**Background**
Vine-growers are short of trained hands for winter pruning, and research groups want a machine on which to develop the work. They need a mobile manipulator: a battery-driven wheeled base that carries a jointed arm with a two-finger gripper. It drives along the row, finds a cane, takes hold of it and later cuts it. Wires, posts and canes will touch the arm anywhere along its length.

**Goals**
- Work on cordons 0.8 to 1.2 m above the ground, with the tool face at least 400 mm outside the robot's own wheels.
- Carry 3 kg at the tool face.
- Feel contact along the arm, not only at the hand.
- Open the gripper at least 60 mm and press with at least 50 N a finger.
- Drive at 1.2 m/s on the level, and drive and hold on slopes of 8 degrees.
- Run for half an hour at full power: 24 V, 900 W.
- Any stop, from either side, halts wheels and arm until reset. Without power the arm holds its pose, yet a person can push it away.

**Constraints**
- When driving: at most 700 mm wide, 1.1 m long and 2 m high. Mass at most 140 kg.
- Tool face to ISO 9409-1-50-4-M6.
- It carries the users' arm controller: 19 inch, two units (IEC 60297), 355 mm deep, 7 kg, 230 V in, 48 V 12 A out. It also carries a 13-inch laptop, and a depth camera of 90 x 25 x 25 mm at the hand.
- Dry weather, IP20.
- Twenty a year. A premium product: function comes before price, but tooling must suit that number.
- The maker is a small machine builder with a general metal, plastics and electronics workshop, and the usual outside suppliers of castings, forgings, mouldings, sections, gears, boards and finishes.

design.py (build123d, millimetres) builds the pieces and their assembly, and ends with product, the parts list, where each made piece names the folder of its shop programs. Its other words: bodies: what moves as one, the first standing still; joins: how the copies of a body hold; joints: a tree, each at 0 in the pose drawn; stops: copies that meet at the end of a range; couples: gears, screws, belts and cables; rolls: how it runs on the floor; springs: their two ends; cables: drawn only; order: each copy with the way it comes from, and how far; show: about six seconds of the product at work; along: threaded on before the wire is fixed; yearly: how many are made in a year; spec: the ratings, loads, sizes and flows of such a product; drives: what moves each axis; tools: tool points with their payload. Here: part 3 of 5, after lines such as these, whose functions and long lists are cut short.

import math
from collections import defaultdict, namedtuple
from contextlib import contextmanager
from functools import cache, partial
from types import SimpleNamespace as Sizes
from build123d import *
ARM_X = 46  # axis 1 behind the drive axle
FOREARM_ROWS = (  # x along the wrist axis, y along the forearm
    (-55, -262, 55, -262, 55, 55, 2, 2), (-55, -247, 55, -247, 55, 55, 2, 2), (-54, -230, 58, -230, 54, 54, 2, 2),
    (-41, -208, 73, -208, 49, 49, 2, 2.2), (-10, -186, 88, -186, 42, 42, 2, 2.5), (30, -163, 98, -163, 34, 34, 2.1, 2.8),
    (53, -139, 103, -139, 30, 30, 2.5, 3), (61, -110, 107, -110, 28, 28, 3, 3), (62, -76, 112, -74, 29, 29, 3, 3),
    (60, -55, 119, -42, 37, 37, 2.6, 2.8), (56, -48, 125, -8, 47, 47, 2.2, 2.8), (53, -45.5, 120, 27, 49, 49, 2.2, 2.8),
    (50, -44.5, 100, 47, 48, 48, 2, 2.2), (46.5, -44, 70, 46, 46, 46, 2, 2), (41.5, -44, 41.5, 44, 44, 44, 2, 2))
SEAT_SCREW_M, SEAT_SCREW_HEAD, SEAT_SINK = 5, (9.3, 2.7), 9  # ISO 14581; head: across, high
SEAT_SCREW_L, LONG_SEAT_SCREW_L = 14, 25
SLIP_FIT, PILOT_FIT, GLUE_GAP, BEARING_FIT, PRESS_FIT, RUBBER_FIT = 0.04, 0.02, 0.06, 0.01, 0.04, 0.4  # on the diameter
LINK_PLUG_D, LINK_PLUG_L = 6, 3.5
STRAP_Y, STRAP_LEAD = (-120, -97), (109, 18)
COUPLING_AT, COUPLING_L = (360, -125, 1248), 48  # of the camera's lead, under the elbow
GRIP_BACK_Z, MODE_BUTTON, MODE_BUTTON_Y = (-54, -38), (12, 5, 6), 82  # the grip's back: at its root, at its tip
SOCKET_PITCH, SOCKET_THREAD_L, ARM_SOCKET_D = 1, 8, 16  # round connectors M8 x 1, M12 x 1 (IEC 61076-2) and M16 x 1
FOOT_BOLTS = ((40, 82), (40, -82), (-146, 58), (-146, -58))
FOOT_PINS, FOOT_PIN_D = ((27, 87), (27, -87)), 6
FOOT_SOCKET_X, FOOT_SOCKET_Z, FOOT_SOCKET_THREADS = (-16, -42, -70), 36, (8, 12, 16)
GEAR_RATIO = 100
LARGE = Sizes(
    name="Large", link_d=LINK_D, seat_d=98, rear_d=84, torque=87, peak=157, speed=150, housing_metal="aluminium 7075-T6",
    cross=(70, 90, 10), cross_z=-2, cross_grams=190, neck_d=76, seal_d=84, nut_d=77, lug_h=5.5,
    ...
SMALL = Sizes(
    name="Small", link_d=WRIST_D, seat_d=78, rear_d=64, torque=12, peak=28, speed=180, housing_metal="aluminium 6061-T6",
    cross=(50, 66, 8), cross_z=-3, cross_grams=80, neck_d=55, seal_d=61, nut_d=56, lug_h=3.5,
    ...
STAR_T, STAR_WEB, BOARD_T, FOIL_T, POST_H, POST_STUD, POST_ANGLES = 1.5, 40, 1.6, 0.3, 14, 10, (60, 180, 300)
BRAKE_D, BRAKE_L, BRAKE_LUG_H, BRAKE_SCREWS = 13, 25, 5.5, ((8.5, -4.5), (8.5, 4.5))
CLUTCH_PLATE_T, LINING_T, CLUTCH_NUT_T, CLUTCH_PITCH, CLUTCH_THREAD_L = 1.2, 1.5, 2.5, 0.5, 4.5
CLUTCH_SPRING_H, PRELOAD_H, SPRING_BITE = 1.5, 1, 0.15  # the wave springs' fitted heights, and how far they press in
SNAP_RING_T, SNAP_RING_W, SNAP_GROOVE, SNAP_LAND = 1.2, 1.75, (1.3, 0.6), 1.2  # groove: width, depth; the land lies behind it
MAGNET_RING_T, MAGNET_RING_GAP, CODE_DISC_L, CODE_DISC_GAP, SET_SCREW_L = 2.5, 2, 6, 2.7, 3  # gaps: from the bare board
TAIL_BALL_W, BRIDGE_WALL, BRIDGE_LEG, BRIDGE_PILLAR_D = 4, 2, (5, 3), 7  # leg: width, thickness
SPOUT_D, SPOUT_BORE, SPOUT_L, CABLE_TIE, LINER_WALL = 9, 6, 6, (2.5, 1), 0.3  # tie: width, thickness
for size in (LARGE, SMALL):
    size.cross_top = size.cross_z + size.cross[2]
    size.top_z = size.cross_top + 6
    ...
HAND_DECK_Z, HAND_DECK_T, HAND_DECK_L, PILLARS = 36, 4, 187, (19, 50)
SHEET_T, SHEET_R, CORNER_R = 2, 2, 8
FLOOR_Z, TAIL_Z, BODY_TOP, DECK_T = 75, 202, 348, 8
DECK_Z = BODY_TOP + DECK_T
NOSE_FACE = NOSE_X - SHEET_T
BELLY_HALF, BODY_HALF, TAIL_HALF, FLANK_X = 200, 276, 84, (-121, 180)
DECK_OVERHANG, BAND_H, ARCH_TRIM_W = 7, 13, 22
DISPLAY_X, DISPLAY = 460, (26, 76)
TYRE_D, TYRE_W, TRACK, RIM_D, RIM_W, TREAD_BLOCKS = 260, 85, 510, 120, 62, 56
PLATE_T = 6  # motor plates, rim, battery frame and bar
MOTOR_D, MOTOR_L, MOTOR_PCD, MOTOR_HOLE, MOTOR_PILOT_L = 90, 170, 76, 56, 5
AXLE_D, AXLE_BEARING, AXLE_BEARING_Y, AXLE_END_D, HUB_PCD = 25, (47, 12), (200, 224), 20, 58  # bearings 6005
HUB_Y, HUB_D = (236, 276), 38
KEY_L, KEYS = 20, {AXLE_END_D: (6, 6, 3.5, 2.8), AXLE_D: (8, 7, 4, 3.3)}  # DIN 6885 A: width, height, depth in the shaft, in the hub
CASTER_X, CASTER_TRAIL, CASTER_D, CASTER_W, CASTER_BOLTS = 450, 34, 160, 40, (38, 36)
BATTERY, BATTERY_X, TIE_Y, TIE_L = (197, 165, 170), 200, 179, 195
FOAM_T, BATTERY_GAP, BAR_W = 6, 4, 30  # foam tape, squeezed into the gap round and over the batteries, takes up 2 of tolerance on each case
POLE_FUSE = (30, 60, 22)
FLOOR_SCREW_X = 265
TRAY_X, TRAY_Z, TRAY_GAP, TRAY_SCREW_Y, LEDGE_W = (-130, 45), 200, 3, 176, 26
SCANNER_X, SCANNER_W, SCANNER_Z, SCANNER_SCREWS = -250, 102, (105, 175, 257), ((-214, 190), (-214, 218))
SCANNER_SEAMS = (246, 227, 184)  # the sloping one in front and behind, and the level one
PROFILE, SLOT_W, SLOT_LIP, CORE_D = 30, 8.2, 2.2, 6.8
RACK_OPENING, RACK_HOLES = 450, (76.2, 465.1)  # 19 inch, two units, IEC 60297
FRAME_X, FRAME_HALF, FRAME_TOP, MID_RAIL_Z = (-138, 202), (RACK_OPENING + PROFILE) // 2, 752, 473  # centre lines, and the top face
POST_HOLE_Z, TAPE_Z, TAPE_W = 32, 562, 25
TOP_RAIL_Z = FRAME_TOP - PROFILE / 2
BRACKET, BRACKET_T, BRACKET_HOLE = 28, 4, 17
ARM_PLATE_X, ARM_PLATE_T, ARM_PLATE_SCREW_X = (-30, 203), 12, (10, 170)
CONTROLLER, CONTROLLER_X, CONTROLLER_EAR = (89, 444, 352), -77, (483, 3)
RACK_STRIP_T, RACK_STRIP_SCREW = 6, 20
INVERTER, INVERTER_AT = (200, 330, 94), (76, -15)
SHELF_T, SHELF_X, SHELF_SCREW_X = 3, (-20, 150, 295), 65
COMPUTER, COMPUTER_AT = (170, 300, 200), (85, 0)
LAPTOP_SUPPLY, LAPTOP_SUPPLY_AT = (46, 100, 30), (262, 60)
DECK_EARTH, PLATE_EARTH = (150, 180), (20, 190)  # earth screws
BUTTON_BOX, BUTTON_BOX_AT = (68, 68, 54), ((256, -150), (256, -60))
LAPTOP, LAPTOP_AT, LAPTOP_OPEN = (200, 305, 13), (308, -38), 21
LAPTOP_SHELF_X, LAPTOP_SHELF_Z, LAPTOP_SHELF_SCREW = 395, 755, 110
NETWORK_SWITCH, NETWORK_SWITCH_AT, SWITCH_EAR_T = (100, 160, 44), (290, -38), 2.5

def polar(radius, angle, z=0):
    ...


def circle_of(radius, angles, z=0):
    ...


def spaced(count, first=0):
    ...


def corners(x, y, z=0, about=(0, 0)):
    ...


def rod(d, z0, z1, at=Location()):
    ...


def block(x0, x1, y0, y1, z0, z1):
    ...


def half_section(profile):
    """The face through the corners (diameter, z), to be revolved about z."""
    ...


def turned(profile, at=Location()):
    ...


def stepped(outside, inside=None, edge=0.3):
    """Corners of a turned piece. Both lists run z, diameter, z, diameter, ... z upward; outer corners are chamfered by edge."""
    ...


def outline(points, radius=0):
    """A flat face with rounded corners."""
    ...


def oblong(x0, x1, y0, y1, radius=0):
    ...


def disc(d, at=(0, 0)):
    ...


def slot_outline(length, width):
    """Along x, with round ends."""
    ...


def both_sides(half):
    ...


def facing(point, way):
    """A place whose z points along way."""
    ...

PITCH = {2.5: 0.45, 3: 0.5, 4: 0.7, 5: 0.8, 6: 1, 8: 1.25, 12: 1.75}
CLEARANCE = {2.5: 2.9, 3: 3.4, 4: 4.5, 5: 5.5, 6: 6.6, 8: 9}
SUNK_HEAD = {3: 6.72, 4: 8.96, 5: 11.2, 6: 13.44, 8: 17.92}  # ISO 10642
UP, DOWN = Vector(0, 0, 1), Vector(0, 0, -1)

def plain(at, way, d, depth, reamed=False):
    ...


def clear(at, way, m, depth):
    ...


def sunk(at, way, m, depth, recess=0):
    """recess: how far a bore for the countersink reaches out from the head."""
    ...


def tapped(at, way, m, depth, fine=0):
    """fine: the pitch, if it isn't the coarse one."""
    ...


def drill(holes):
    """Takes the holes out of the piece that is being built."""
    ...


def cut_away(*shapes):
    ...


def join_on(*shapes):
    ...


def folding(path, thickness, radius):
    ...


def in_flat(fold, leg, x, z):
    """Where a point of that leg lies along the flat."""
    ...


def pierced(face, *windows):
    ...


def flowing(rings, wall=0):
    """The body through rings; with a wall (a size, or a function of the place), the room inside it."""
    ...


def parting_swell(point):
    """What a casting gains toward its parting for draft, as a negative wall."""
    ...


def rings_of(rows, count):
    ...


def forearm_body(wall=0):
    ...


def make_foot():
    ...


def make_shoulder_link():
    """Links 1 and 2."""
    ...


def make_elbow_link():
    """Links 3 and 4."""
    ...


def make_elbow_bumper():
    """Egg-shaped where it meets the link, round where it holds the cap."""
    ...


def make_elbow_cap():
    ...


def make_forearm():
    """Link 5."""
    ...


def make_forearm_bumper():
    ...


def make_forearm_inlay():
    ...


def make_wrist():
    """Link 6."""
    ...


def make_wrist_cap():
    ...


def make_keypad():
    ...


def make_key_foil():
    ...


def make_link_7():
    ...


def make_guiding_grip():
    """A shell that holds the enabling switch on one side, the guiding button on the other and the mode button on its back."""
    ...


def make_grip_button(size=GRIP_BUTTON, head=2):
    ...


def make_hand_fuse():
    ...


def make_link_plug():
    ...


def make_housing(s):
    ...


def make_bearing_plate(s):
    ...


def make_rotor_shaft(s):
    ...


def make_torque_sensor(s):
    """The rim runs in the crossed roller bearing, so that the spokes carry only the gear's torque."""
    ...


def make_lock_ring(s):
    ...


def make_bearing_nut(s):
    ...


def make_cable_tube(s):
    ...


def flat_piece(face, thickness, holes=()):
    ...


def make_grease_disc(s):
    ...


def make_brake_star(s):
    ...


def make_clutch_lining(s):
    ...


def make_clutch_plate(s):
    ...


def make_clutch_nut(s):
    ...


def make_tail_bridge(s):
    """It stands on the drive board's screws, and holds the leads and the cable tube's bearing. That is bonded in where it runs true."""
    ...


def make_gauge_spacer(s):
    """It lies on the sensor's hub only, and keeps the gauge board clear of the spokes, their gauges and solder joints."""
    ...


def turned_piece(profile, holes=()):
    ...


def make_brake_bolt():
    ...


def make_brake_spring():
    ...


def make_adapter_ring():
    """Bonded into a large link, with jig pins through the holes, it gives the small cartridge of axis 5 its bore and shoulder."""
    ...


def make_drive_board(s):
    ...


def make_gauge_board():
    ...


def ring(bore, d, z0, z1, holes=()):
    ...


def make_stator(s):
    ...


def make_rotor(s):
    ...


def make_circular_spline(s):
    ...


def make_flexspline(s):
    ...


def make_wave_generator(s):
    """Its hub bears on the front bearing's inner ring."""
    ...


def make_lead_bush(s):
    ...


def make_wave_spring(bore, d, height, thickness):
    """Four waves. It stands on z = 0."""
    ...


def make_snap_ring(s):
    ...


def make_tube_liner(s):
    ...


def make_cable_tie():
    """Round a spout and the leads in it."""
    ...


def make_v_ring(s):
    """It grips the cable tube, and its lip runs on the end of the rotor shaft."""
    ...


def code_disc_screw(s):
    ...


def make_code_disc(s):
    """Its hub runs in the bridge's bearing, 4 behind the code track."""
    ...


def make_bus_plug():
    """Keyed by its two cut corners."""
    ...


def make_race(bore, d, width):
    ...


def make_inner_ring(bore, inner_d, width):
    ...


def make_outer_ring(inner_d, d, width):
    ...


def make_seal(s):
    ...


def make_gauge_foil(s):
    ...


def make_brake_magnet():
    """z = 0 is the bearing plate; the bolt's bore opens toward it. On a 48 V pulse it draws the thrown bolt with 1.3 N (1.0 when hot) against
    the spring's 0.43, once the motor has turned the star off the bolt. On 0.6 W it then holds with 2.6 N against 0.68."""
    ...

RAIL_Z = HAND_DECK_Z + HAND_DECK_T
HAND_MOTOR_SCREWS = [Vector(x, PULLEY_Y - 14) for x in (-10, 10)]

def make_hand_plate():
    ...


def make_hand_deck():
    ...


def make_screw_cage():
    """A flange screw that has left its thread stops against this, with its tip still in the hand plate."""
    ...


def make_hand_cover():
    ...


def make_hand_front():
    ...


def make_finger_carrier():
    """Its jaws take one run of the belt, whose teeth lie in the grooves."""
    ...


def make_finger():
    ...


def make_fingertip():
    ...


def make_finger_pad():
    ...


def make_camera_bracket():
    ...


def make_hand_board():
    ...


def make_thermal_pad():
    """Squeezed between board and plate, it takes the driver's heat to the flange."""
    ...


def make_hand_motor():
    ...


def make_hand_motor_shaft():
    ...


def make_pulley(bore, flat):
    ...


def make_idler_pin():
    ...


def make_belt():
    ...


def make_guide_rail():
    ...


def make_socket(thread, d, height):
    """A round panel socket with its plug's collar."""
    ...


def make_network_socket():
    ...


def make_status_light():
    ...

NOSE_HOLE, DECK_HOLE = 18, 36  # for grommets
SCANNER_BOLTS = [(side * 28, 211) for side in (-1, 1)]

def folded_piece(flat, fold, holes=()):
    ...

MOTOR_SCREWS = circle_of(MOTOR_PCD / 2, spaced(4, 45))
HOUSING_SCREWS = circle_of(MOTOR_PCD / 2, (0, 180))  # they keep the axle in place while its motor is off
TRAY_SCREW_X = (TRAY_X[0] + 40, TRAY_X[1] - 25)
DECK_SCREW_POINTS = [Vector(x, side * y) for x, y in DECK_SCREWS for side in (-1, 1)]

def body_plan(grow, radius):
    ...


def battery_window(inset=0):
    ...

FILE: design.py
def battery_frame_flat():
    x = BATTERY[0] / 2 + BATTERY_GAP + 9
    return pierced(oblong(-x, x, -TIE_Y - 10, TIE_Y + 10, 8), battery_window())


def battery_frame_holes():
    return [tapped((x, side * TIE_Y, PLATE_T), DOWN, 6, PLATE_T + 2) for side in (-1, 1) for x in (0, FLOOR_SCREW_X - BATTERY_X)]


def make_battery_frame():
    return flat_piece(battery_frame_flat(), PLATE_T, battery_frame_holes())


def battery_bar_flat():
    return pierced(oblong(-BAR_W / 2, BAR_W / 2, -TIE_Y - 10, TIE_Y + 10, 5), *(disc(CLEARANCE[6], (0, side * TIE_Y)) for side in (-1, 1)))


def make_battery_bar():
    return flat_piece(battery_bar_flat(), PLATE_T)


# The electronics tray lies on ledges between the motor plates; its own x runs across the robot
TRAY_HALF, TRAY_L = BELLY_HALF - PLATE_T - TRAY_GAP, TRAY_X[1] - TRAY_X[0]
TRAY = folding([(-TRAY_HALF, 38), (-TRAY_HALF, 0), (TRAY_HALF, 0), (TRAY_HALF, 38)], SHELF_T, SHELF_T + 1)
TRAY_PLACE = Pos(TRAY_X[1], 0, TRAY_Z) * Rot(0, 0, 90)
BASE_COMPUTER, BASE_COMPUTER_AT = (110, 140, 50), (-112, TRAY_L / 2)
AMPLIFIER, AMPLIFIER_AT = (56, 110, 30), ((-18, TRAY_L / 2), (46, TRAY_L / 2))
RELAY_BOARD, RELAY_BOARD_AT, RELAY_SCREWS, RELAY_POST = (88, 164), (123, TRAY_L / 2), (39, 77), 8
RELAY_FUSE = (33, -38.5)  # pegs of the wheels' fuse holders
RELAY_PLUGS = {"plus": (0, -12), "minus": (0, -60), "left amplifier": (-29, -58), "right amplifier": (29, -58), "computer": (32, 22),
               "safety controller": (32, 44), "nose contacts": (-30, 66), "charging socket": (-12, 66), "charging output": (-16, 20)}


def ear_points(size, at, z=0):
    """The two screws of a box with ears at both ends."""
    return [Vector(at[0], at[1] + side * (size[1] / 2 + 7), z) for side in (-1, 1)]


def tray_flat():
    return oblong(0, TRAY.legs[2].end, 0, TRAY_L, 4)


def tray_holes():
    """Its own four screws have a size more of clearance, for the welded ledges."""
    own = [clear((side * TRAY_SCREW_Y, TRAY_X[1] - x, SHELF_T), DOWN, 6, SHELF_T + 1) for side in (-1, 1) for x in TRAY_SCREW_X]
    boxes = [p for size, at in ((BASE_COMPUTER, BASE_COMPUTER_AT), *((AMPLIFIER, at) for at in AMPLIFIER_AT)) for p in ear_points(size, at, SHELF_T)]
    return own + [tapped(p, DOWN, 3, SHELF_T + 1.5) for p in boxes + corners(*RELAY_SCREWS, SHELF_T, RELAY_BOARD_AT)]


def make_electronics_tray():
    return folded_piece(tray_flat(), TRAY, tray_holes())


def relay_board_flat():
    x, y = RELAY_BOARD[0] / 2, RELAY_BOARD[1] / 2
    return pierced(oblong(-x, x, -y, y, 2), *(disc(3.2, p) for p in corners(*RELAY_SCREWS)))


def make_relay_board():
    return flat_piece(pierced(relay_board_flat(), *(disc(2.4, (side * RELAY_FUSE[0], RELAY_FUSE[1])) for side in (-1, 1))), BOARD_T)


SCANNER_FORK = folding([(-SCANNER_W / 2 - SHELF_T, 42), (-SCANNER_W / 2 - SHELF_T, 0), (SCANNER_W / 2 + SHELF_T, 0), (SCANNER_W / 2 + SHELF_T, 42)], SHELF_T,
                       SHELF_T)


def scanner_bracket_flat():
    """Its y is the height above the floor."""
    return pierced(oblong(0, SCANNER_FORK.legs[2].end, SCANNER_Z[1] + 3, SCANNER_Z[2] - 13, 5),
                   *(disc(CLEARANCE[6], (in_flat(SCANNER_FORK, 1, y, 0), z)) for y, z in SCANNER_BOLTS),
                   *(disc(CLEARANCE[5], (in_flat(SCANNER_FORK, leg, 0, NOSE_FACE - x), z)) for leg in (0, 2) for x, z in SCANNER_SCREWS))


def make_scanner_bracket():
    return folded_piece(scanner_bracket_flat(), SCANNER_FORK)


POSTS = [Vector(x, side * FRAME_HALF) for x in FRAME_X for side in (-1, 1)]
DECK_GROMMET = (300, 0)


def deck_flat():
    return pierced(body_plan(DECK_OVERHANG, 14), oblong(DISPLAY_X - DISPLAY[0] / 2, DISPLAY_X + DISPLAY[0] / 2, -DISPLAY[1] / 2, DISPLAY[1] / 2, 2),
                   disc(DECK_HOLE, DECK_GROMMET))


def deck_holes():
    return [*(sunk(p + UP * DECK_T, DOWN, 6, DECK_T + 1) for p in DECK_SCREW_POINTS), *(sunk(p, UP, 8, DECK_T + 1) for p in POSTS),
            *(tapped(p, DOWN, 5, DECK_T + 2) for p in (*inverter_feet(DECK_T), Vector(*DECK_EARTH, DECK_T)))]


def make_deck():
    return flat_piece(deck_flat(), DECK_T, deck_holes())


# ================================================================ base: wheel drive; z runs outward along the axle from the robot's middle
AXLE_START, AXLE_SEAT_D, BEARING_W = BELLY_HALF - PLATE_T, AXLE_BEARING[0] - BEARING_FIT, AXLE_BEARING[1]
HOUSING_END, HOUSING_FLANGE = AXLE_BEARING_Y[1] + BEARING_W, 7
AXLE_HOUSING_PROFILE = stepped((AXLE_START + 1, MOTOR_HOLE, BELLY_HALF, MOTOR_D, BELLY_HALF + HOUSING_FLANGE, 60, HOUSING_END),
                               (AXLE_START + 1, AXLE_SEAT_D, AXLE_BEARING_Y[0] + BEARING_W, AXLE_BEARING[0] - 5, AXLE_BEARING_Y[1], AXLE_SEAT_D, HOUSING_END),
                               0.5)

AXLE_PROFILE = stepped((AXLE_START - 30, AXLE_END_D - SLIP_FIT, AXLE_START + 1, 31, AXLE_BEARING_Y[0], AXLE_D + BEARING_FIT, HUB_Y[0], AXLE_D - SLIP_FIT,
                        HUB_Y[1] - 1), edge=0.5)
SPACER_PROFILE = stepped((AXLE_BEARING_Y[0] + BEARING_W, 30, AXLE_BEARING_Y[1]), (AXLE_BEARING_Y[0] + BEARING_W, AXLE_D + 0.2, AXLE_BEARING_Y[1]))
RIM_WEB = (TRACK / 2, TRACK / 2 + 4)
HUB_PROFILE = stepped((HUB_Y[0], 31, HUB_Y[0] + 7, 76, RIM_WEB[0], HUB_D - 0.1, HUB_Y[1]), (HUB_Y[0], AXLE_D, HUB_Y[1]), 0.5)
KEY_SEATS = ((AXLE_START - 15, AXLE_END_D), (HUB_Y[0] + 20, AXLE_D))  # (middle, shaft)
HUB_BOLTS = circle_of(HUB_PCD / 2, spaced(4, 45))


def axle_housing_holes():
    return [clear(p + UP * BELLY_HALF, UP, m, HOUSING_FLANGE + 1) for m, points in ((6, MOTOR_SCREWS), (5, HOUSING_SCREWS)) for p in points]


def make_axle_housing():
    return turned_piece(AXLE_HOUSING_PROFILE, axle_housing_holes())


def key_place(z, d):
    return Plane((d / 2 - KEYS[d][2], 0, z), UP, (1, 0, 0)).location


def key_outline(d):
    return slot_outline(KEY_L, KEYS[d][0])


def keyway(d, z0, z1):
    width, _, _, depth = KEYS[d]
    return block(0, d / 2 + depth, -width / 2, width / 2, z0, z1)


def axle_holes():
    return [tapped((0, 0, HUB_Y[1] - 1), DOWN, 8, 18)]


def make_axle():
    with BuildPart() as part:
        revolve(half_section(AXLE_PROFILE), Axis.Z)
        for z, d in KEY_SEATS:
            extrude(key_place(z, d) * key_outline(d), KEYS[d][1], dir=(1, 0, 0), mode=Mode.SUBTRACT)
        drill(axle_holes())
    return part.part


def make_axle_spacer():
    return turned_piece(SPACER_PROFILE)


def hub_holes():
    return [tapped(p + UP * RIM_WEB[0], DOWN, 8, 15) for p in HUB_BOLTS]


def make_wheel_hub():
    with BuildPart() as part:
        revolve(half_section(HUB_PROFILE), Axis.Z)
        cut_away(keyway(AXLE_D, HUB_Y[0] - 1, HUB_Y[1] + 1))
        drill(hub_holes())
    return part.part


# Bought parts of the base
def make_key(d):
    return flat_piece(key_outline(d), KEYS[d][1])


def make_gearmotor():
    """Its pilot enters the bore that holds the axle's inner bearing."""
    back, front = AXLE_START - MOTOR_L, AXLE_START + MOTOR_PILOT_L
    with BuildPart() as part:
        revolve(half_section(stepped((back, 60, back + 32, 76, AXLE_START - 62, MOTOR_D, AXLE_START, AXLE_BEARING[0] - SLIP_FIT, front),
                                     (back, 0, AXLE_START - 36, 48.1, AXLE_START - 10, 36.1, front), 0.8)), Axis.Z)
        cut_away(*(rod(6, AXLE_START - 14, AXLE_START, Pos(p)) for p in MOTOR_SCREWS))
    return part.part


def make_gearmotor_output():
    with BuildPart() as part:
        join_on(rod(36, AXLE_START - 35.9, AXLE_START - 0.5), rod(48, AXLE_START - 35.9, AXLE_START - 10.1))
        cut_away(rod(AXLE_END_D, AXLE_START - 31, AXLE_START), keyway(AXLE_END_D, AXLE_START - 31, AXLE_START))
    return part.part


def make_wheel_rim():
    middle, half = sum(RIM_WEB) / 2, RIM_W / 2
    side = [(HUB_D, 2), (80, 2), (88, 8), (90, half - 8), (104, half - 4), (RIM_D - 10, half - 1), (RIM_D, half), (RIM_D, half - 2), (RIM_D - 14, half - 7),
            (96, half - 10), (94, 2)]
    with BuildPart() as part:
        revolve(half_section([(d, middle + z) for d, z in side] + [(d, middle - z) for d, z in side[::-1]]), Axis.Z)
        cut_away(*(rod(CLEARANCE[8], RIM_WEB[0] - 1, RIM_WEB[1] + 1, Pos(p)) for p in HUB_BOLTS))
        join_on(rod(7, 0, 20, facing((45, 0, middle + 10), (-0.5, 0, 1))))  # valve
    return part.part


def make_tyre():
    r, w, bead = TYRE_D / 2, TYRE_W / 2, RIM_W / 2
    with BuildPart() as part:
        with BuildSketch(Plane.XZ):
            with BuildLine():
                Polyline((RIM_D / 2, bead - 2), (RIM_D / 2 - 7, bead - 7), (RIM_D / 2 - 7, 0), (r, 0))
                TangentArc((r, 0), (r - 4, w - 17), tangent=(0, 1))
                ThreePointArc((r - 4, w - 17), (r - 14, w - 5), (r - 30, w - 0.5))
                Polyline((r - 30, w - 0.5), (r - 31, w + 0.5), (r - 33, w))
                ThreePointArc((r - 33, w), (RIM_D / 2 + 16, w - 3), (RIM_D / 2, bead - 2))
            make_face()
            with Locations((r, 6), (r - 1.5, 17)):
                Rectangle(7, 3, mode=Mode.SUBTRACT)
            with Locations((RIM_D / 2 + 16, w - 3)):
                Circle(1.2)  # the rib that guards the rim
            mirror(about=Plane.XZ)
        revolve(axis=Axis.Z)
        groove = outline([(r + 2, 21), (r - 6, 21), (r - 16, w - 8), (r - 25, w - 3), (r - 25, w + 2), (r + 2, w + 2)])
        slots = [Solid.extrude(Plane((0, side * 2, 0), (1, 0, 0), (0, -side, 0)) * groove, (0, -side * 4, 0)) for side in (1, -1)]
        cut_away([slot.rotate(Axis.Z, angle) for slot in slots for angle in spaced(TREAD_BLOCKS)])
    return part.part


CASTER_TOP = TAIL_Z - SHEET_T


def make_caster_plate():
    with BuildPart() as part:
        extrude(Plane.XY.offset(CASTER_TOP) * oblong(-50, 50, -48, 48, 8), -4)
        join_on(turned([(0, CASTER_TOP - 4), (60, CASTER_TOP - 4), (66, CASTER_TOP - 18), (20, CASTER_TOP - 18), (20, CASTER_TOP - 28.1),
                        (34, CASTER_TOP - 28.1), (34, CASTER_TOP - 32), (0, CASTER_TOP - 32)]))
        cut_away(*(rod(CLEARANCE[8], CASTER_TOP - 5, CASTER_TOP, Pos(p)) for p in corners(*CASTER_BOLTS)))
    return part.part


def make_caster_fork():
    top, r = CASTER_TOP - 18.1, CASTER_D / 2
    cheek = outline([(-34, top - 4), (-34, top - 30), (CASTER_TRAIL - 12, r - 14), (CASTER_TRAIL + 16, r - 14), (CASTER_TRAIL + 4, top - 4)], 3)
    with BuildPart() as part:
        extrude(Plane.XY.offset(top) * oblong(-36, 40, -CASTER_W / 2 - 7, CASTER_W / 2 + 7, 10), -9.9)
        for side in (-1, 1):
            extrude(Plane.XZ.offset(side * (CASTER_W / 2 + 4)) * cheek, 1.5, both=True)
            join_on(rod(5, r, top - 12, Pos(12, side * (CASTER_W / 2 + 5.2))))  # stiffening bead
            add(make_nut(8, 17, 5).moved(facing((CASTER_TRAIL, side * (CASTER_W / 2 + 5.5), r), (0, side, 0))))
        join_on(rod(12, -CASTER_W / 2 - 12.5, CASTER_W / 2 + 12.5, facing((CASTER_TRAIL, 0, r), (0, 1, 0))))
        extrude(Plane.XY.offset(top - 6.9) * oblong(30, 68, -15, 15, 5), -3)  # scraper
        cut_away(rod(20.1, top - 20, top))
    return part.part


def make_caster_wheel():
    half = [(12.1, CASTER_W / 2 + 2.3), (26, CASTER_W / 2 + 2.3), (32, 8), (90, 5), (104, CASTER_W / 2 - 3), (116, CASTER_W / 2 - 2)]
    with BuildPart() as part:
        revolve(half_section(half + [(d, -z) for d, z in half[::-1]]), Axis.Z)
        join_on(rod(8, 0, -CASTER_W / 2, Pos(-38, 0)))  # valve
    return part.part


def make_caster_tyre():
    with BuildPart() as part:
        revolve(half_section([(116, -CASTER_W / 2), (CASTER_D, -CASTER_W / 2), (CASTER_D, CASTER_W / 2), (116, CASTER_W / 2)]), Axis.Z)
        fillet(part.edges().filter_by(GeomType.CIRCLE).group_by(SortBy.RADIUS)[-1], 14)
        cut_away(*(turned([(124, z - 1), (128, z - 1), (128, z + 1), (124, z + 1)]) for z in (-CASTER_W / 2, CASTER_W / 2)))
    return part.part


BATTERY_POLES = [Vector(side * 75, 55, BATTERY[2] + 8) for side in (-1, 1)]


def make_battery():
    x, y, z = BATTERY
    with BuildPart() as part:
        extrude(oblong(-x / 2, x / 2, -y / 2, y / 2, 5), z)
        join_on(*(rod(16, -8, 0, Pos(p)) for p in BATTERY_POLES))
        cut_away(*(rod(6, -10, 0, Pos(p)) for p in BATTERY_POLES))
    return part.part


def make_frame_foam():
    """As the batteries squeeze it."""
    return flat_piece(pierced(battery_window(), battery_window(BATTERY_GAP + 0.5)), PLATE_T)


def make_bar_foam():
    return flat_piece(oblong(-BAR_W / 2, BAR_W / 2, 5 - BATTERY[1], BATTERY[1] - 5), FOAM_T)


def make_pole_fuse():
    """z = 0 is the battery's pole; its screw lies in a well."""
    x, y, z = POLE_FUSE
    with BuildPart() as part:
        extrude(oblong(-x / 2, x / 2, -12, y - 12, 4), z)
        cut_away(rod(CLEARANCE[6], 0, 3), rod(14, 3, z))
    return part.part


def make_eared_box(size, ear_t=2, screw=3):
    x, y, z = size
    with BuildPart() as part:
        extrude(oblong(-x / 2, x / 2, -y / 2, y / 2, 3), z)
        extrude(oblong(-x / 2 + 5, x / 2 - 5, -y / 2 - 14, y / 2 + 14, 3), ear_t)
        cut_away(*(rod(CLEARANCE[screw], 0, ear_t, Pos(p)) for p in ear_points(size, (0, 0))))
    return part.part


def scanner_plan(grow=0):
    r, back = SCANNER_W / 2 + grow, NOSE_FACE - 8 - SCANNER_X
    return (disc(2 * r) + oblong(0, back, -r, r)).faces()[0]


def scanner_top():
    """What lies above the sloping seam."""
    front, back, _ = SCANNER_SEAMS
    r = SCANNER_W / 2 + 2
    return Solid.extrude(Plane.XZ.offset(-r) * outline([(-r, front), (r, back), (r, SCANNER_Z[2]), (-r, SCANNER_Z[2])]), (0, -2 * r, 0))


def make_scanner_body():
    seam = SCANNER_SEAMS[2]
    with BuildPart() as part:
        extrude(Plane.XY.offset(SCANNER_Z[1]) * scanner_plan(), SCANNER_Z[2] - SCANNER_Z[1], dir=UP)
        cut_away(scanner_top())
        extrude(Plane.XY.offset(seam) * pierced(scanner_plan(1), scanner_plan(-0.6)), 0.8, dir=UP, mode=Mode.SUBTRACT)
        for side in (-1, 1):
            cut_away(block(8, 8.8, side * (SCANNER_W / 2 - 0.6), side * SCANNER_W, SCANNER_Z[1], SCANNER_Z[2]),
                     turned([(4.6, -2), (6.4, -2), (6.4, 1), (4.6, 1)], facing(polar(SCANNER_W / 2, side * 98, seam - 4.5), polar(1, side * 98))))
            cut_away(*(rod(5, -9, 0, facing((x - SCANNER_X, side * SCANNER_W / 2, z), (0, side, 0))) for x, z in SCANNER_SCREWS))
    return part.part


SCANNER_GLANDS = [Vector(26, side * 9, SCANNER_Z[2] + 10) for side in (-1, 1)]  # data; supply and switching outputs


def make_scanner_plug():
    with BuildPart() as part:
        extrude(Plane.XY.offset(SCANNER_Z[1]) * scanner_plan(), SCANNER_Z[2] - SCANNER_Z[1], dir=UP)
        add(scanner_top(), mode=Mode.INTERSECT)
        join_on(*(rod(14, -10, 0, Pos(p)) for p in SCANNER_GLANDS))
    return part.part


def make_scanner_hood():
    low, top, _ = SCANNER_Z
    return turned_piece([(0, low), (76, low), (78, low + 3), (94, low + 3), (94, low + 22), (72, top - 16), (94, top - 14), (94, top), (0, top)])


def make_panel_device(*head):
    """A switch or socket for a 22 hole, with the outline (diameter, z) of what stands outside."""
    return turned_piece([(0, -30), (18, -30), (18, -12), (22, -12), (22, 0), *head, (0, head[-1][1])])


def make_key_switch():
    with BuildPart() as part:
        add(make_panel_device((30, 0), (30, 6), (22, 8), (22, 18), (8, 19), (8, 40)))
        extrude(oblong(-22, 22, -20, 20, 5), 2.5)
    return part.part


def make_capped_socket(*head):
    """The cap's hinge stands above it, its catch below."""
    r = head[0][0] / 2
    with BuildPart() as part:
        add(make_panel_device(*head))
        extrude(oblong(-r - 3, r + 8, -5, 5, 2), 10)
    return part.part


def make_stop_button():
    return make_panel_device((26, 0), (26, 15), (34, 17), (34, 27), (28, 31))


def make_stop_guard():
    with BuildPart() as part:
        extrude(oblong(-37, 37, -25, 25, 22), 22)
        cut_away(rod(44, 0.1 + 2, 30), rod(26, 0, 3), block(-20, 20, -30, 30, 6, 30))
    return part.part


def make_display():
    x, y = DISPLAY[0] / 2, DISPLAY[1] / 2
    with BuildPart() as part:
        extrude(oblong(-x + 0.1, x - 0.1, -y + 0.1, y - 0.1, 2), -DECK_T - 4)
        extrude(oblong(-x - 3, x + 3, -y - 3, y + 3, 3), 1.5)
    return part.part


def make_grommet(hole, wall):
    d = hole + RUBBER_FIT
    return turned_piece([(hole - 5, -2), (hole + 5, -2), (hole + 5, 0), (d, 0), (d, wall), (hole + 5, wall), (hole + 5, wall + 2), (hole - 5, wall + 2)])


def make_plug(d, length, head):
    return turned_piece([(0, -length), (d, -length), (d, 0), (head, 0), (head - 2, 2), (0, 2)])


# ================================================================ frame
POST_L, SIDE_L, CROSS_L = FRAME_TOP - PROFILE - DECK_Z, FRAME_X[1] - FRAME_X[0], 2 * FRAME_HALF - PROFILE


def profile_section():
    """30 x 30, slot 8."""
    top, lip = PROFILE / 2, PROFILE / 2 - SLOT_LIP
    slot = outline(both_sides([(top + 1, SLOT_W / 2), (lip, SLOT_W / 2), (lip, 8.2), (lip - 2.8, 8.2), (6, 4.2)]))
    return pierced(oblong(-top, top, -top, top, 2), disc(CORE_D), *(slot.rotate(Axis.Z, angle) for angle in spaced(4)))


def end_thread(z, way):
    return tapped((0, 0, z), way, 8, 20)


def cross_hole(z):
    return clear((0, PROFILE / 2, z), (0, -1, 0), 8, PROFILE + 1)


MEMBERS = {  # length and holes
    "Post": (POST_L, [end_thread(0, UP), cross_hole(POST_HOLE_Z), cross_hole(MID_RAIL_Z - DECK_Z)]),
    "Top rail": (SIDE_L + PROFILE, [cross_hole(PROFILE / 2), cross_hole(SIDE_L + PROFILE / 2)]),
    "Middle rail": (SIDE_L - PROFILE, []),
    "Cross rail": (CROSS_L, [end_thread(0, UP), end_thread(CROSS_L, DOWN)])}


def make_member(name):
    return flat_piece(profile_section(), *MEMBERS[name])


ARM_PLATE_SCREWS = [Vector(x, side * FRAME_HALF) for x in ARM_PLATE_SCREW_X for side in (-1, 1)]
FOOT_BOLT_POINTS, FOOT_PIN_POINTS = ([Vector(ARM_X - x, -y) for x, y in points] for points in (FOOT_BOLTS, FOOT_PINS))


def arm_plate_flat():
    return oblong(*ARM_PLATE_X, -FRAME_HALF - PROFILE / 2, FRAME_HALF + PROFILE / 2, 3)


def arm_plate_holes():
    top = UP * ARM_PLATE_T
    return [*(sunk(p + top, DOWN, 6, ARM_PLATE_T + 1) for p in ARM_PLATE_SCREWS), *(tapped(p + top, DOWN, 8, ARM_PLATE_T + 3) for p in FOOT_BOLT_POINTS),
            *(plain(p + top, DOWN, FOOT_PIN_D, ARM_PLATE_T + 2, True) for p in FOOT_PIN_POINTS), tapped(PLATE_EARTH, UP, 5, ARM_PLATE_T + 2)]


def make_arm_plate():
    return flat_piece(arm_plate_flat(), ARM_PLATE_T, arm_plate_holes())


CONTROLLER_SCREWS, RACK_STRIP_SCREWS = corners(RACK_HOLES[0] / 2, RACK_HOLES[1] / 2), corners(RACK_STRIP_SCREW, FRAME_HALF, about=(CONTROLLER_X, 0))


def rack_strip_flat():
    """y = 0 is the middle of the top rail."""
    return oblong(-CONTROLLER[0] / 2, CONTROLLER[0] / 2, -PROFILE / 2, PROFILE / 2 - 3, 2)


def rack_strip_holes():
    return [*(sunk((side * RACK_STRIP_SCREW, 0, RACK_STRIP_T), DOWN, 6, RACK_STRIP_T + 1) for side in (-1, 1)),
            *(tapped((p.X, p.Y - FRAME_HALF, RACK_STRIP_T), DOWN, 6, RACK_STRIP_T + 2) for p in CONTROLLER_SCREWS if p.Y > 0)]


def make_rack_strip():
    return flat_piece(rack_strip_flat(), RACK_STRIP_T, rack_strip_holes())


SHELF_Z = MID_RAIL_Z + PROFILE / 2
SHELF_SCREWS = [Vector(SHELF_SCREW_X, side * FRAME_HALF) for side in (-1, 1)] + [Vector(FRAME_X[1], 60)]
SHELF_UNITS = {"Control computer": (COMPUTER, COMPUTER_AT), "Laptop supply": (LAPTOP_SUPPLY, LAPTOP_SUPPLY_AT)}
BUTTON_BOX_SCREWS = [Vector(side * 22, side * 22) for side in (-1, 1)]


def shelf_flat():
    front, shoulder, back = SHELF_X
    wide, narrow = FRAME_HALF + PROFILE / 2, FRAME_HALF - PROFILE / 2 - 25
    return pierced(outline(both_sides([(front, wide), (shoulder, wide), (shoulder, narrow), (back, narrow)]), 5),
                   *(disc(CLEARANCE[6], p) for p in SHELF_SCREWS),
                   *(disc(CLEARANCE[4], Vector(at) + p) for at in BUTTON_BOX_AT for p in BUTTON_BOX_SCREWS),
                   *(disc(CLEARANCE[4], p) for unit in SHELF_UNITS.values() for p in ear_points(*unit)))


def make_shelf():
    return flat_piece(shelf_flat(), SHELF_T)


FRAME_BACK = FRAME_X[1] + PROFILE / 2
LAPTOP_FOLD = folding([(LAPTOP_SHELF_X, LAPTOP_SHELF_Z), (FRAME_BACK, LAPTOP_SHELF_Z), (FRAME_BACK, TOP_RAIL_Z - 14)], SHELF_T, SHELF_T + 1)
LAPTOP_SHELF_SCREWS = [LAPTOP_AT[1] + side * LAPTOP_SHELF_SCREW for side in (-1, 1)]


def laptop_shelf_flat():
    y, half = LAPTOP_AT[1], LAPTOP[1] / 2 - 8
    return pierced(oblong(0, LAPTOP_FOLD.legs[1].end, y - half, y + half, 5))


def laptop_shelf_holes():
    return [*(clear((FRAME_BACK, y, TOP_RAIL_Z), (1, 0, 0), 6, SHELF_T + 1) for y in LAPTOP_SHELF_SCREWS),
            *(sunk(p, DOWN, 4, SHELF_T + 1) for p in ear_points(NETWORK_SWITCH, NETWORK_SWITCH_AT, LAPTOP_SHELF_Z))]


def make_laptop_shelf():
    return folded_piece(laptop_shelf_flat(), LAPTOP_FOLD, laptop_shelf_holes())


# Bought parts of the frame, and the units that it carries
def make_corner_bracket():
    """Its corner lies along y."""
    w, t = BRACKET / 2, BRACKET_T
    with BuildPart() as part:
        extrude(Plane.XZ * outline([(0, 0), (BRACKET, 0), (BRACKET, t), (t, BRACKET), (0, BRACKET)]), w, both=True)
        cut_away(block(t, 40, -w + 3, w - 3, t, 40), rod(CLEARANCE[6], -1, 5, Pos(BRACKET_HOLE, 0)),
                 rod(CLEARANCE[6], -1, 5, facing((0, 0, BRACKET_HOLE), (1, 0, 0))))
    return part.part


def make_slot_nut():
    """z = 0 is the profile's face, x runs along the slot."""
    with BuildPart() as part:
        extrude(Plane.YZ * outline([(s * y, z) for s in (1, -1) for y, z in ((3.9, -0.7), (3.9, -SLOT_LIP), (7.8, -SLOT_LIP), (7.8, -4.8), (5, -7.4))[::s]]), 7,
                both=True)
        cut_away(rod(6, -8, 0))
    return part.part


CONTROLLER_FANS, CONTROLLER_PLUG_Y = (-125, 95), 170


def make_controller():
    """z = 0 is the back of its front panel."""
    x, y, z = CONTROLLER
    width, t = CONTROLLER_EAR
    with BuildPart() as part:
        join_on(block(-x / 2 + 0.5, x / 2 - 0.5, -y / 2, y / 2, -z, 0), block(-x / 2, x / 2, -width / 2, width / 2, 0, t))
        with BuildSketch():
            with Locations(CONTROLLER_SCREWS):
                SlotOverall(10.3, 6.8, rotation=90)
        extrude(amount=t, mode=Mode.SUBTRACT)
        with BuildSketch(Plane.XY.offset(t)):
            with Locations([(0, at) for at in CONTROLLER_FANS]):
                for radius in (36, 28, 20):
                    Circle(radius)
                    Circle(radius - 5, mode=Mode.SUBTRACT)
        extrude(amount=-2.5, mode=Mode.SUBTRACT)
        cut_away(rod(20, -8, t, Pos(0, CONTROLLER_PLUG_Y)))
    return part.part


def make_arm_plug():
    return turned_piece([(0, -10), (20, -10), (20, 0), (25, 0), (25, 16), (21, 18), (21, 36), (24, 38), (24, 50), (16, 58), (0, 58)])


INVERTER_FAN, INVERTER_POLES = (-24, 50, 70), ((-72, 76), (78, 30))  # on its near end: (x, z, diameter), (x, z)


def inverter_feet(z=0):
    return [Vector(INVERTER_AT[0] + i * 45, INVERTER_AT[1] + j * (INVERTER[1] / 2 + 9), z) for i, j in ((-1, -1), (1, -1), (-1, 1), (1, 1))]


def make_inverter():
    x, y, z = INVERTER
    with BuildPart() as part:
        extrude(Plane.XZ * oblong(-x / 2, x / 2, 0, z, 6), y / 2, both=True)
        join_on(block(-x / 2 + 12, x / 2 - 12, -y / 2 - 18, y / 2 + 18, 0, 2))
        cut_away(*(rod(CLEARANCE[5], 0, 2, Pos(p - Vector(INVERTER_AT))) for p in inverter_feet()),
                 rod(INVERTER_FAN[2], -12, 0, facing((INVERTER_FAN[0], -y / 2, INVERTER_FAN[1]), (0, -1, 0))))
    return part.part


def make_inverter_fan():
    with BuildPart() as part:
        revolve(half_section([(24, -12), (INVERTER_FAN[2], -12), (INVERTER_FAN[2], 1), (INVERTER_FAN[2] - 6, 1), (INVERTER_FAN[2] - 6, -8), (24, -8)]), Axis.Z)
        with Locations((0, 0, -5)):
            with PolarLocations(22, 7):
                Box(22, 9, 2, rotation=(35, 0, 0))
        with BuildSketch():  # finger guard
            for radius in (26, 19, 12, 5):
                Circle(radius)
                Circle(radius - 1.2, mode=Mode.SUBTRACT)
            with PolarLocations(0, 2, angular_range=180):
                Rectangle(INVERTER_FAN[2] - 4, 1.6)
        extrude(amount=1)
    return part.part


def make_pole_cover():
    with BuildPart() as part:
        extrude(oblong(-12, 12, -11, 11, 6), 26)
    return part.part


def make_button_box():
    x, y, z = BUTTON_BOX
    with BuildPart() as part:
        extrude(oblong(-x / 2, x / 2, -y / 2, y / 2, 6), z)
        fillet(part.edges().group_by(Axis.Z)[-1], 3)
        cut_away(*(rod(4, 0, 11, Pos(p)) for p in BUTTON_BOX_SCREWS))
    return part.part


def make_box_button(d):
    return turned_piece([(0, 0), (26, 0), (26, 14), (d, 16), (d, 27), (d - 8, 31), (0, 31)])


def make_laptop():
    x, y, z = LAPTOP
    with BuildPart() as part:
        extrude(oblong(-x / 2, x / 2, -y / 2, y / 2, 10), z)
        chamfer(part.edges().group_by(Axis.Z)[0], 4)
        extrude(Plane.XY.offset(z) * oblong(32, 92, -52, 52, 4), -0.6, mode=Mode.SUBTRACT)
    return part.part


def make_laptop_keys():
    with BuildPart() as part:
        extrude(oblong(-78, 22, -138, 138, 3), 0.4)
        with BuildSketch(Plane.XY.offset(0.4)):
            with Locations((-28, 0)):
                with GridLocations(19, 19.4, 5, 14):
                    Rectangle(15.5, 16)
        extrude(amount=1)
    return part.part


def make_laptop_lid():
    with BuildPart() as part:
        extrude(oblong(0, LAPTOP[0] - 6, -LAPTOP[1] / 2, LAPTOP[1] / 2, 8), 5)
    return part.part


def make_usb_coupling():
    return flat_piece(oblong(-8, 8, -5, 5, 3), COUPLING_L)


def make_cable_tape():
    """Round a post, with a flag that holds a lead."""
    half = PROFILE / 2
    with BuildPart() as part:
        extrude(pierced(oblong(-half - 0.5, half + 0.5, -half - 0.5, half + 0.5, 2.5), oblong(-half, half, -half, half, 2)), TAPE_W, dir=UP)
        join_on(block(-half - 18, -half + 3, -half - 0.5, -half, 0, TAPE_W))
    return part.part


def make_cable_strap():
    """A hook-and-loop band round the forearm and the camera's lead."""
    rings = [ring for ring in rings_of(FOREARM_ROWS, 240) if STRAP_Y[0] < ring[0].Y < STRAP_Y[1]]
    lead = facing((STRAP_LEAD[0], STRAP_Y[0], STRAP_LEAD[1]), (0, 1, 0))
    with BuildPart() as part:
        join_on(flowing(rings[1:-1], -2.4), rod(8, 4, STRAP_Y[1] - STRAP_Y[0] - 4, lead))
        cut_away(forearm_body(lambda p: parting_swell(p) - 0.35), rod(4.4, 0, 30, lead))
    return part.part


# ================================================================ screws and nuts; z = 0 is the face that bears on the work
SCREW_KINDS = {"Cap": "ISO4762", "Button": "ISO7380", "Countersunk": "ISO10642"}
CAP_HEAD, BUTTON_HEAD = {2.5: 4.5, 3: 5.5, 4: 7, 5: 8.5, 6: 10, 8: 13}, {3: 5.7, 4: 7.6, 5: 9.5, 6: 10.5, 8: 14}
HEX_KEY = {2.5: 2, 3: 2, 4: 2.5, 5: 3, 6: 4, 8: 5}


def key_socket(flats, top, depth):
    return Solid.extrude(outline(circle_of(flats / math.sqrt(3), spaced(6), top)), DOWN * depth)


def make_screw(kind, m, length):
    if kind == "Cap":
        head = [(m, 0), (CAP_HEAD[m], 0), (CAP_HEAD[m], 0.9 * m), (CAP_HEAD[m] - 0.2 * m, m)]
    elif kind == "Button":
        head = [(m, 0), (BUTTON_HEAD[m], 0), (BUTTON_HEAD[m], 0.08 * m), (0.9 * BUTTON_HEAD[m], 0.22 * m), (0.5 * BUTTON_HEAD[m], 0.55 * m)]
    else:
        head = [(m, (m - SUNK_HEAD[m]) / 2), (SUNK_HEAD[m], 0)]
    top = head[-1][1]
    with BuildPart() as part:
        revolve(half_section([(0, -length), (0.8 * m, -length), (m, 0.12 * m - length), *head, (0, top)]), Axis.Z)
        cut_away(key_socket(HEX_KEY[m], top, 0.4 * m))
    return part.part


def make_seat_screw(length):
    """z = 0 is the rim of its countersink."""
    m, (d, height) = SEAT_SCREW_M, SEAT_SCREW_HEAD
    neck = (m - SEAT_SINK) / 2
    top = neck + height
    with BuildPart() as part:
        revolve(half_section([(0, top - length), (0.8 * m, top - length), (m, top - length + 0.12 * m), (m, neck), (d, (d - SEAT_SINK) / 2), (d, top),
                              (0, top)]), Axis.Z)
        with BuildSketch(Plane.XY.offset(top)):  # six lobes, size 25
            Circle(1.7)
            with PolarLocations(1.7, 6):
                Circle(0.55)
        extrude(amount=-1.5, mode=Mode.SUBTRACT)
    return part.part


def make_set_screw():
    with BuildPart() as part:
        revolve(half_section([(0, -SET_SCREW_L), (2.3, -SET_SCREW_L), (3, 0.35 - SET_SCREW_L), (3, 0), (0, 0)]), Axis.Z)
        cut_away(key_socket(1.5, 0, 1.2))
    return part.part


def make_nut(m, flats, height):
    with BuildPart() as part:
        with BuildSketch():
            RegularPolygon(flats / 2, 6, major_radius=False)
            Circle(m / 2, mode=Mode.SUBTRACT)
        extrude(amount=height)
    return part.part


def make_lock_nut(m, flats, body, height):
    with BuildPart() as part:
        join_on(make_nut(m, flats, body), turned([(m, body), (0.94 * flats, body), (0.8 * flats, height), (m, height)]))
    return part.part


def make_earth_lug():
    with BuildPart() as part:
        extrude(disc(10) + oblong(0, 16, -2.5, 2.5), 1, dir=UP)
        join_on(rod(5, 7, 16, facing((0, 0, 2.6), (1, 0, 0))))
        cut_away(rod(5.3, 0, 1))
    return part.part


def make_pin(d, z0, z1):
    return turned_piece(stepped((z0, d, z1)))


def make_tapping_screw():
    return turned_piece([(0, -13), (0.6, -13), (2.9, -10.7), (2.9, 0), (5.6, 0), (5.6, 1.4), (4, 2.4), (0, 2.4)])


# ================================================================ list of pieces
PIECES, MAKERS = {}, {}
WHITE, DARK, BLUE, ANODISED, BLACK = "#f2f2ee paint", "#4a4b4d plastic", "#1f2c52 paint", "aluminium", "#1c1d1f plastic"
CAST, ALU, SHEET_ALU, STEEL = "aluminium A356", "aluminium 6061-T6", "aluminium 5052-H32", "mild steel S235"


def made(name, maker, material, finish, **more):
    MAKERS[name], PIECES[name] = cache(maker), {"folder": name.lower().replace(" ", "_"), "material": material, "finish": finish, **more}


def bought(name, maker, title, finish=None, grams=None, **more):
    MAKERS[name] = cache(maker)
    PIECES[name] = {"bought": title, **({"finish": finish} if finish else {}), **({"grams": grams} if grams else {}), **more}


def thread(male, d, start, way, length, pitch=None):
    return {"male": male, "d": d, "pitch": pitch or PITCH[d], "from": tuple(Vector(start)), "to": tuple(Vector(start) + Vector(way) * length)}


def bearing(name, number, bore, d, width, inner_d, grams):
    title = f"sealed ball bearing {number}-2RS, {bore} x {d} x {width}"
    bought(f"{name} inner ring", partial(make_inner_ring, bore, inner_d, width), title, "steel", round(0.3 * grams))
    bought(f"{name} outer ring", partial(make_outer_ring, inner_d, d, width), title, "steel", round(0.7 * grams))


def socket(name, m, d, height, title, finish, grams):
    bought(name, partial(make_socket, m, d, height), title, finish, grams, threads=[thread(True, m, (0, 0, 0), DOWN, SOCKET_THREAD_L, SOCKET_PITCH)])


made("Foot", make_foot, CAST, WHITE)
made("Shoulder link", make_shoulder_link, CAST, WHITE)
made("Elbow link", make_elbow_link, CAST, WHITE)
made("Forearm", make_forearm, CAST, WHITE)
made("Wrist", make_wrist, CAST, WHITE)
made("Link 7", make_link_7, ALU, ANODISED)
made("Elbow bumper", make_elbow_bumper, "PA12", DARK)
made("Elbow cap", make_elbow_cap, "PA12", WHITE)
made("Forearm bumper", make_forearm_bumper, "PA12", DARK)
made("Forearm inlay", make_forearm_inlay, "PA12", WHITE)
made("Wrist cap", make_wrist_cap, "PA12", WHITE)
made("Keypad", make_keypad, "PA12", DARK)
made("Guiding grip", make_guiding_grip, "PA12", WHITE)
made("Adapter ring", make_adapter_ring, ALU, ANODISED)
made("Brake bolt", make_brake_bolt, "free-cutting steel 11SMnPb30", "steel")
made("Brake spring", make_brake_spring, "spring steel", "steel")
made("Gauge board", make_gauge_board, "FR4", "green")
bought("Brake magnet", make_brake_magnet, f"tubular pull magnet (solenoid) {BRAKE_D} x {BRAKE_L} with an anti-remanence shim, 24 V 2.5 W", "zinc steel", 20)
bought("Cable tie", make_cable_tie, f"cable tie {CABLE_TIE[0]} wide", BLACK, 0.1, material="PA6", flexible=True)
bought("Hand fuse", make_hand_fuse, "in-line fuse holder with a 5 x 20 fuse, 1 A quick, 125 V DC", BLACK, 4)
bought("Bus plug", make_bus_plug, "XT30 plug in an upright board socket, 15 A, 30 A peak", "#e8c818 plastic", 2)
bought("Set screw M3x3", make_set_screw, f"ISO4026 M3x{SET_SCREW_L}", "blackened steel")
for name, length, grams in (("Seat screw", SEAT_SCREW_L, 2.3), ("Long seat screw", LONG_SEAT_SCREW_L, 3.7)):
    bought(name, partial(make_seat_screw, length), f"countersunk six-lobe screw ISO 14581 M{SEAT_SCREW_M} x {length}, class 10.9", WHITE, grams,
           threads=[thread(True, SEAT_SCREW_M, (0, 0, -2.3), DOWN, length - 3)])
bought("Link plug", make_link_plug, f"flush blind plug for a {LINK_PLUG_D} hole", "#cfd0cc plastic", 0.1, material="silicone")

socket("Service socket", FOOT_SOCKET_THREADS[0], 11, 4, "M8 panel socket, 30 V 3 A", "steel", 6)
socket("Foot socket", FOOT_SOCKET_THREADS[1], 17, 8, "M12 panel socket, 30 V 4 A", "steel", 14)
bought("Network socket", make_network_socket, "RJ45 panel socket on an M16 stem", BLACK, 10,
       threads=[thread(True, FOOT_SOCKET_THREADS[2], (0, 0, 0), DOWN, SOCKET_THREAD_L, SOCKET_PITCH)])
socket("Arm socket", ARM_SOCKET_D, 22, 12, "hybrid panel socket, two contacts of 63 V 16 A and twelve for signals", "steel", 30)
socket("Hand socket", 8, 12, 16, "M8 panel socket with plug, 60 V 3 A", BLACK, 6)
bought("Grip enabling switch", make_grip_button, "three-position enabling switch, two contacts, 24 V 0.1 A", DARK, 4)
bought("Guiding button", make_grip_button, "push button 24 V 0.1 A", DARK, 3)
bought("Mode button", partial(make_grip_button, MODE_BUTTON, 1.2), "push button 24 V 0.1 A with 22 kilohm in series", DARK, 1)
bought("Status light", make_status_light, "addressable LED light bar 12 V 0.5 W", "#dfe8f5 plastic", 3)
bought("Key foil", make_key_foil, "membrane keypad 44, five keys, 12 V 20 mA", BLACK, 3)
bought("USB coupling", make_usb_coupling, "USB plug and socket, 5 V 0.9 A", "#2f62b8 plastic", 12)
bought("Cable strap", make_cable_strap, "hook-and-loop strap 16 wide", BLACK, 4, material="webbing")

for s in (LARGE, SMALL):
    n, (cross_bore, cross_d, cross_w) = s.name, s.cross
    made(f"{n} housing", partial(make_housing, s), s.housing_metal, ANODISED, threads=[thread(False, cross_d + 1, (0, 0, s.top_z), DOWN, 4.5, 1)])
    made(f"{n} bearing plate", partial(make_bearing_plate, s), ALU, ANODISED)
    made(f"{n} rotor shaft", partial(make_rotor_shaft, s), "steel C45", "steel",
         threads=[thread(True, s.nose_d, (0, 0, s.tail_z + MAGNET_RING_T), UP, CLUTCH_THREAD_L, CLUTCH_PITCH)])
    made(f"{n} torque sensor", partial(make_torque_sensor, s), "aluminium 7075-T6", ANODISED,
         threads=[thread(True, cross_bore, (0, 0, s.cross_z - 4.2), UP, 4.7, 1)])
    made(f"{n} lock ring", partial(make_lock_ring, s), ALU, ANODISED, threads=[thread(True, cross_d + 1, (0, 0, s.cross_top + 2), UP, 4, 1)])
    made(f"{n} bearing nut", partial(make_bearing_nut, s), "steel C45", "steel", threads=[thread(False, cross_bore, (0, 0, s.cross_z), DOWN, 4, 1)])
    made(f"{n} cable tube", partial(make_cable_tube, s), ALU, ANODISED)
    made(f"{n} grease disc", partial(make_grease_disc, s), "rubber NBR", "black rubber")
    made(f"{n} brake star", partial(make_brake_star, s), "alloy steel 42CrMo4", "steel")
    made(f"{n} clutch lining", partial(make_clutch_lining, s), "phenolic laminate", "#6b4a2b plastic")
    made(f"{n} clutch plate", partial(make_clutch_plate, s), "stainless steel 304", "steel")
    made(f"{n} clutch nut", partial(make_clutch_nut, s), STEEL, "blackened steel",
         threads=[thread(False, s.nose_d, (0, 0, 0), UP, CLUTCH_NUT_T, CLUTCH_PITCH)])
    made(f"{n} tail bridge", partial(make_tail_bridge, s), "PA12", BLACK)
    made(f"{n} gauge spacer", partial(make_gauge_spacer, s), "PA12", BLACK)
    made(f"{n} drive board", partial(make_drive_board, s), "FR4", "green")
    motor, gear = f"frameless servo motor {s.stator_d} x {s.stack}, 48 V, {s.motor_nm} N m", f"strain wave gear set, size {s.gear}, {GEAR_RATIO}:1"
    bought(f"{n} stator", partial(make_stator, s), motor, "copper", s.motor_grams[0])
    bought(f"{n} rotor", partial(make_rotor, s), motor, "steel", s.motor_grams[1])
    for part, maker, grams in zip(("circular spline", "flexspline", "wave generator"), (make_circular_spline, make_flexspline, make_wave_generator),
                                  s.gear_grams):
        bought(f"{n} {part}", partial(maker, s), gear, "steel", grams)
    for part, bore, d in (("inner", cross_bore, (cross_bore + cross_d) / 2 - 0.1), ("outer", (cross_bore + cross_d) / 2 + 0.1, cross_d)):
        bought(f"{n} crossed roller {part} ring", partial(make_race, bore, d, cross_w), f"crossed roller bearing {cross_bore} x {cross_d} x {cross_w}", "steel",
               s.cross_grams / 2)
    bearing(f"{n} rotor bearing", s.ball, s.journal_d, s.ball_d, s.ball_w, s.ball_ring_d, s.ball_grams)
    bearing(f"{n} tail bearing", s.tail_ball, s.journal_d, s.tail_ball_d, TAIL_BALL_W, s.tail_ring_d, s.tail_grams)
    bought(f"{n} preload washer", partial(make_wave_spring, s.ball_d - 4.6, s.ball_d - 0.4, PRELOAD_H, 0.3),
           f"wave washer for a {s.ball_d} bore, 1.8 free, {s.preload} N at {PRELOAD_H}", "steel", material="spring steel", flexible=True)
    bought(f"{n} clutch washer", partial(make_wave_spring, s.nose_d + 0.4, s.middle_d, CLUTCH_SPRING_H, 0.7 if s is LARGE else 0.4),
           f"nested wave washer for a {s.nose_d} shaft, 2.5 free, {s.clutch_force} N at {CLUTCH_SPRING_H}", "steel", material="spring steel", flexible=True)
    bought(f"{n} snap ring", partial(make_snap_ring, s), f"retaining ring (circlip without lugs) for a {s.ball_d} bore, {SNAP_RING_T} thick", "blackened steel", 1,
           material="spring steel", flexible=True)
    bought(f"{n} tube liner", partial(make_tube_liner, s), f"PTFE sleeve, bore {s.liner_bore}, wall {LINER_WALL}", "#f2f2ee plastic", material="PTFE")
    bought(f"{n} V-ring", partial(make_v_ring, s), f"V-ring seal for a {s.tube[0]} shaft", "black rubber", 0.4, material="rubber NBR")
    bought(f"{n} lead bush", partial(make_lead_bush, s), f"cable bush {s.lead_d} x {s.lead_hole}", "black rubber", 0.1, material="silicone")
    bought(f"{n} seal", partial(make_seal, s), f"lip seal {s.neck_d} x {s.seal_d} x 4", "black rubber", 4, material="rubber NBR")
    bought(f"{n} gauge foil", partial(make_gauge_foil, s), f"foil with eight strain gauges, 350 ohm, {cross_bore - 8} across", "#c98a2b plastic", 1)
    bought(f"{n} motor encoder ring", partial(ring, s.ring_seat, s.encoder_d, s.tail_z, s.tail_z + MAGNET_RING_T),
           f"magnetic encoder ring {s.ring_seat} x {s.encoder_d} x {MAGNET_RING_T}", "blackened steel", 7)
    # The joint's encoder is optical: it has no field to disturb the motor's, and is blind to that one's.
    bought(f"{n} joint encoder ring", partial(make_code_disc, s), f"reflective absolute code disc {s.encoder_d} on a hub, bore {s.tube_seat}", ANODISED, 4,
           threads=[thread(False, 3, code_disc_screw(s).position, (0, -1, 0), SET_SCREW_L)])

made("Hand plate", make_hand_plate, ALU, ANODISED)
made("Hand deck", make_hand_deck, ALU, ANODISED)
made("Hand cover", make_hand_cover, "PA12", WHITE)
made("Hand front", make_hand_front, "PA12", WHITE)
made("Finger carrier", make_finger_carrier, "PA12", BLACK)
made("Finger", make_finger, ALU, ANODISED)
made("Fingertip", make_fingertip, "PA12", BLACK)
made("Finger pad", make_finger_pad, "rubber NBR", "black rubber")
made("Screw cage", make_screw_cage, "PA12", BLACK)
made("Camera bracket", make_camera_bracket, "PA12", "#8a8b8d plastic")
made("Hand board", make_hand_board, "FR4", "green")
bought("Thermal pad", make_thermal_pad, "soft self-adhesive thermal pad 10 x 8 x 6, 5 W/mK", "#8a8b8d plastic", 1.5, material="silicone")
HAND_MOTOR, GUIDE = "DC servo motor with worm gear and encoder, 24 V 15 W, 1.8 N m, 37 rpm", "miniature linear guide, size 9, two carriages"
bought("Hand motor", make_hand_motor, HAND_MOTOR, "zinc steel", 120, threads=[thread(False, 3, p + UP * HAND_DECK_Z, DOWN, 7) for p in HAND_MOTOR_SCREWS])
bought("Hand motor shaft", make_hand_motor_shaft, HAND_MOTOR, "steel", 8)
bought("Drive pulley", partial(make_pulley, 6, True), "toothed pulley 3MGT, 27 teeth, D bore 6", ANODISED, 9)
bought("Idler pulley", partial(make_pulley, 5.06, False), "toothed idler 3MGT, 27 teeth, on an M4 stud", ANODISED, 9)
bought("Idler pin", make_idler_pin, "toothed idler 3MGT, 27 teeth, on an M4 stud", "steel", 4, threads=[thread(True, 4, (0, 0, RAIL_Z - 1), DOWN, 10)])
bought("Hand belt", make_belt, "toothed belt 3MGT, 420 x 6", "black rubber", 4, material="rubber CR")
bought("Guide rail", make_guide_rail, GUIDE, "steel", 50)
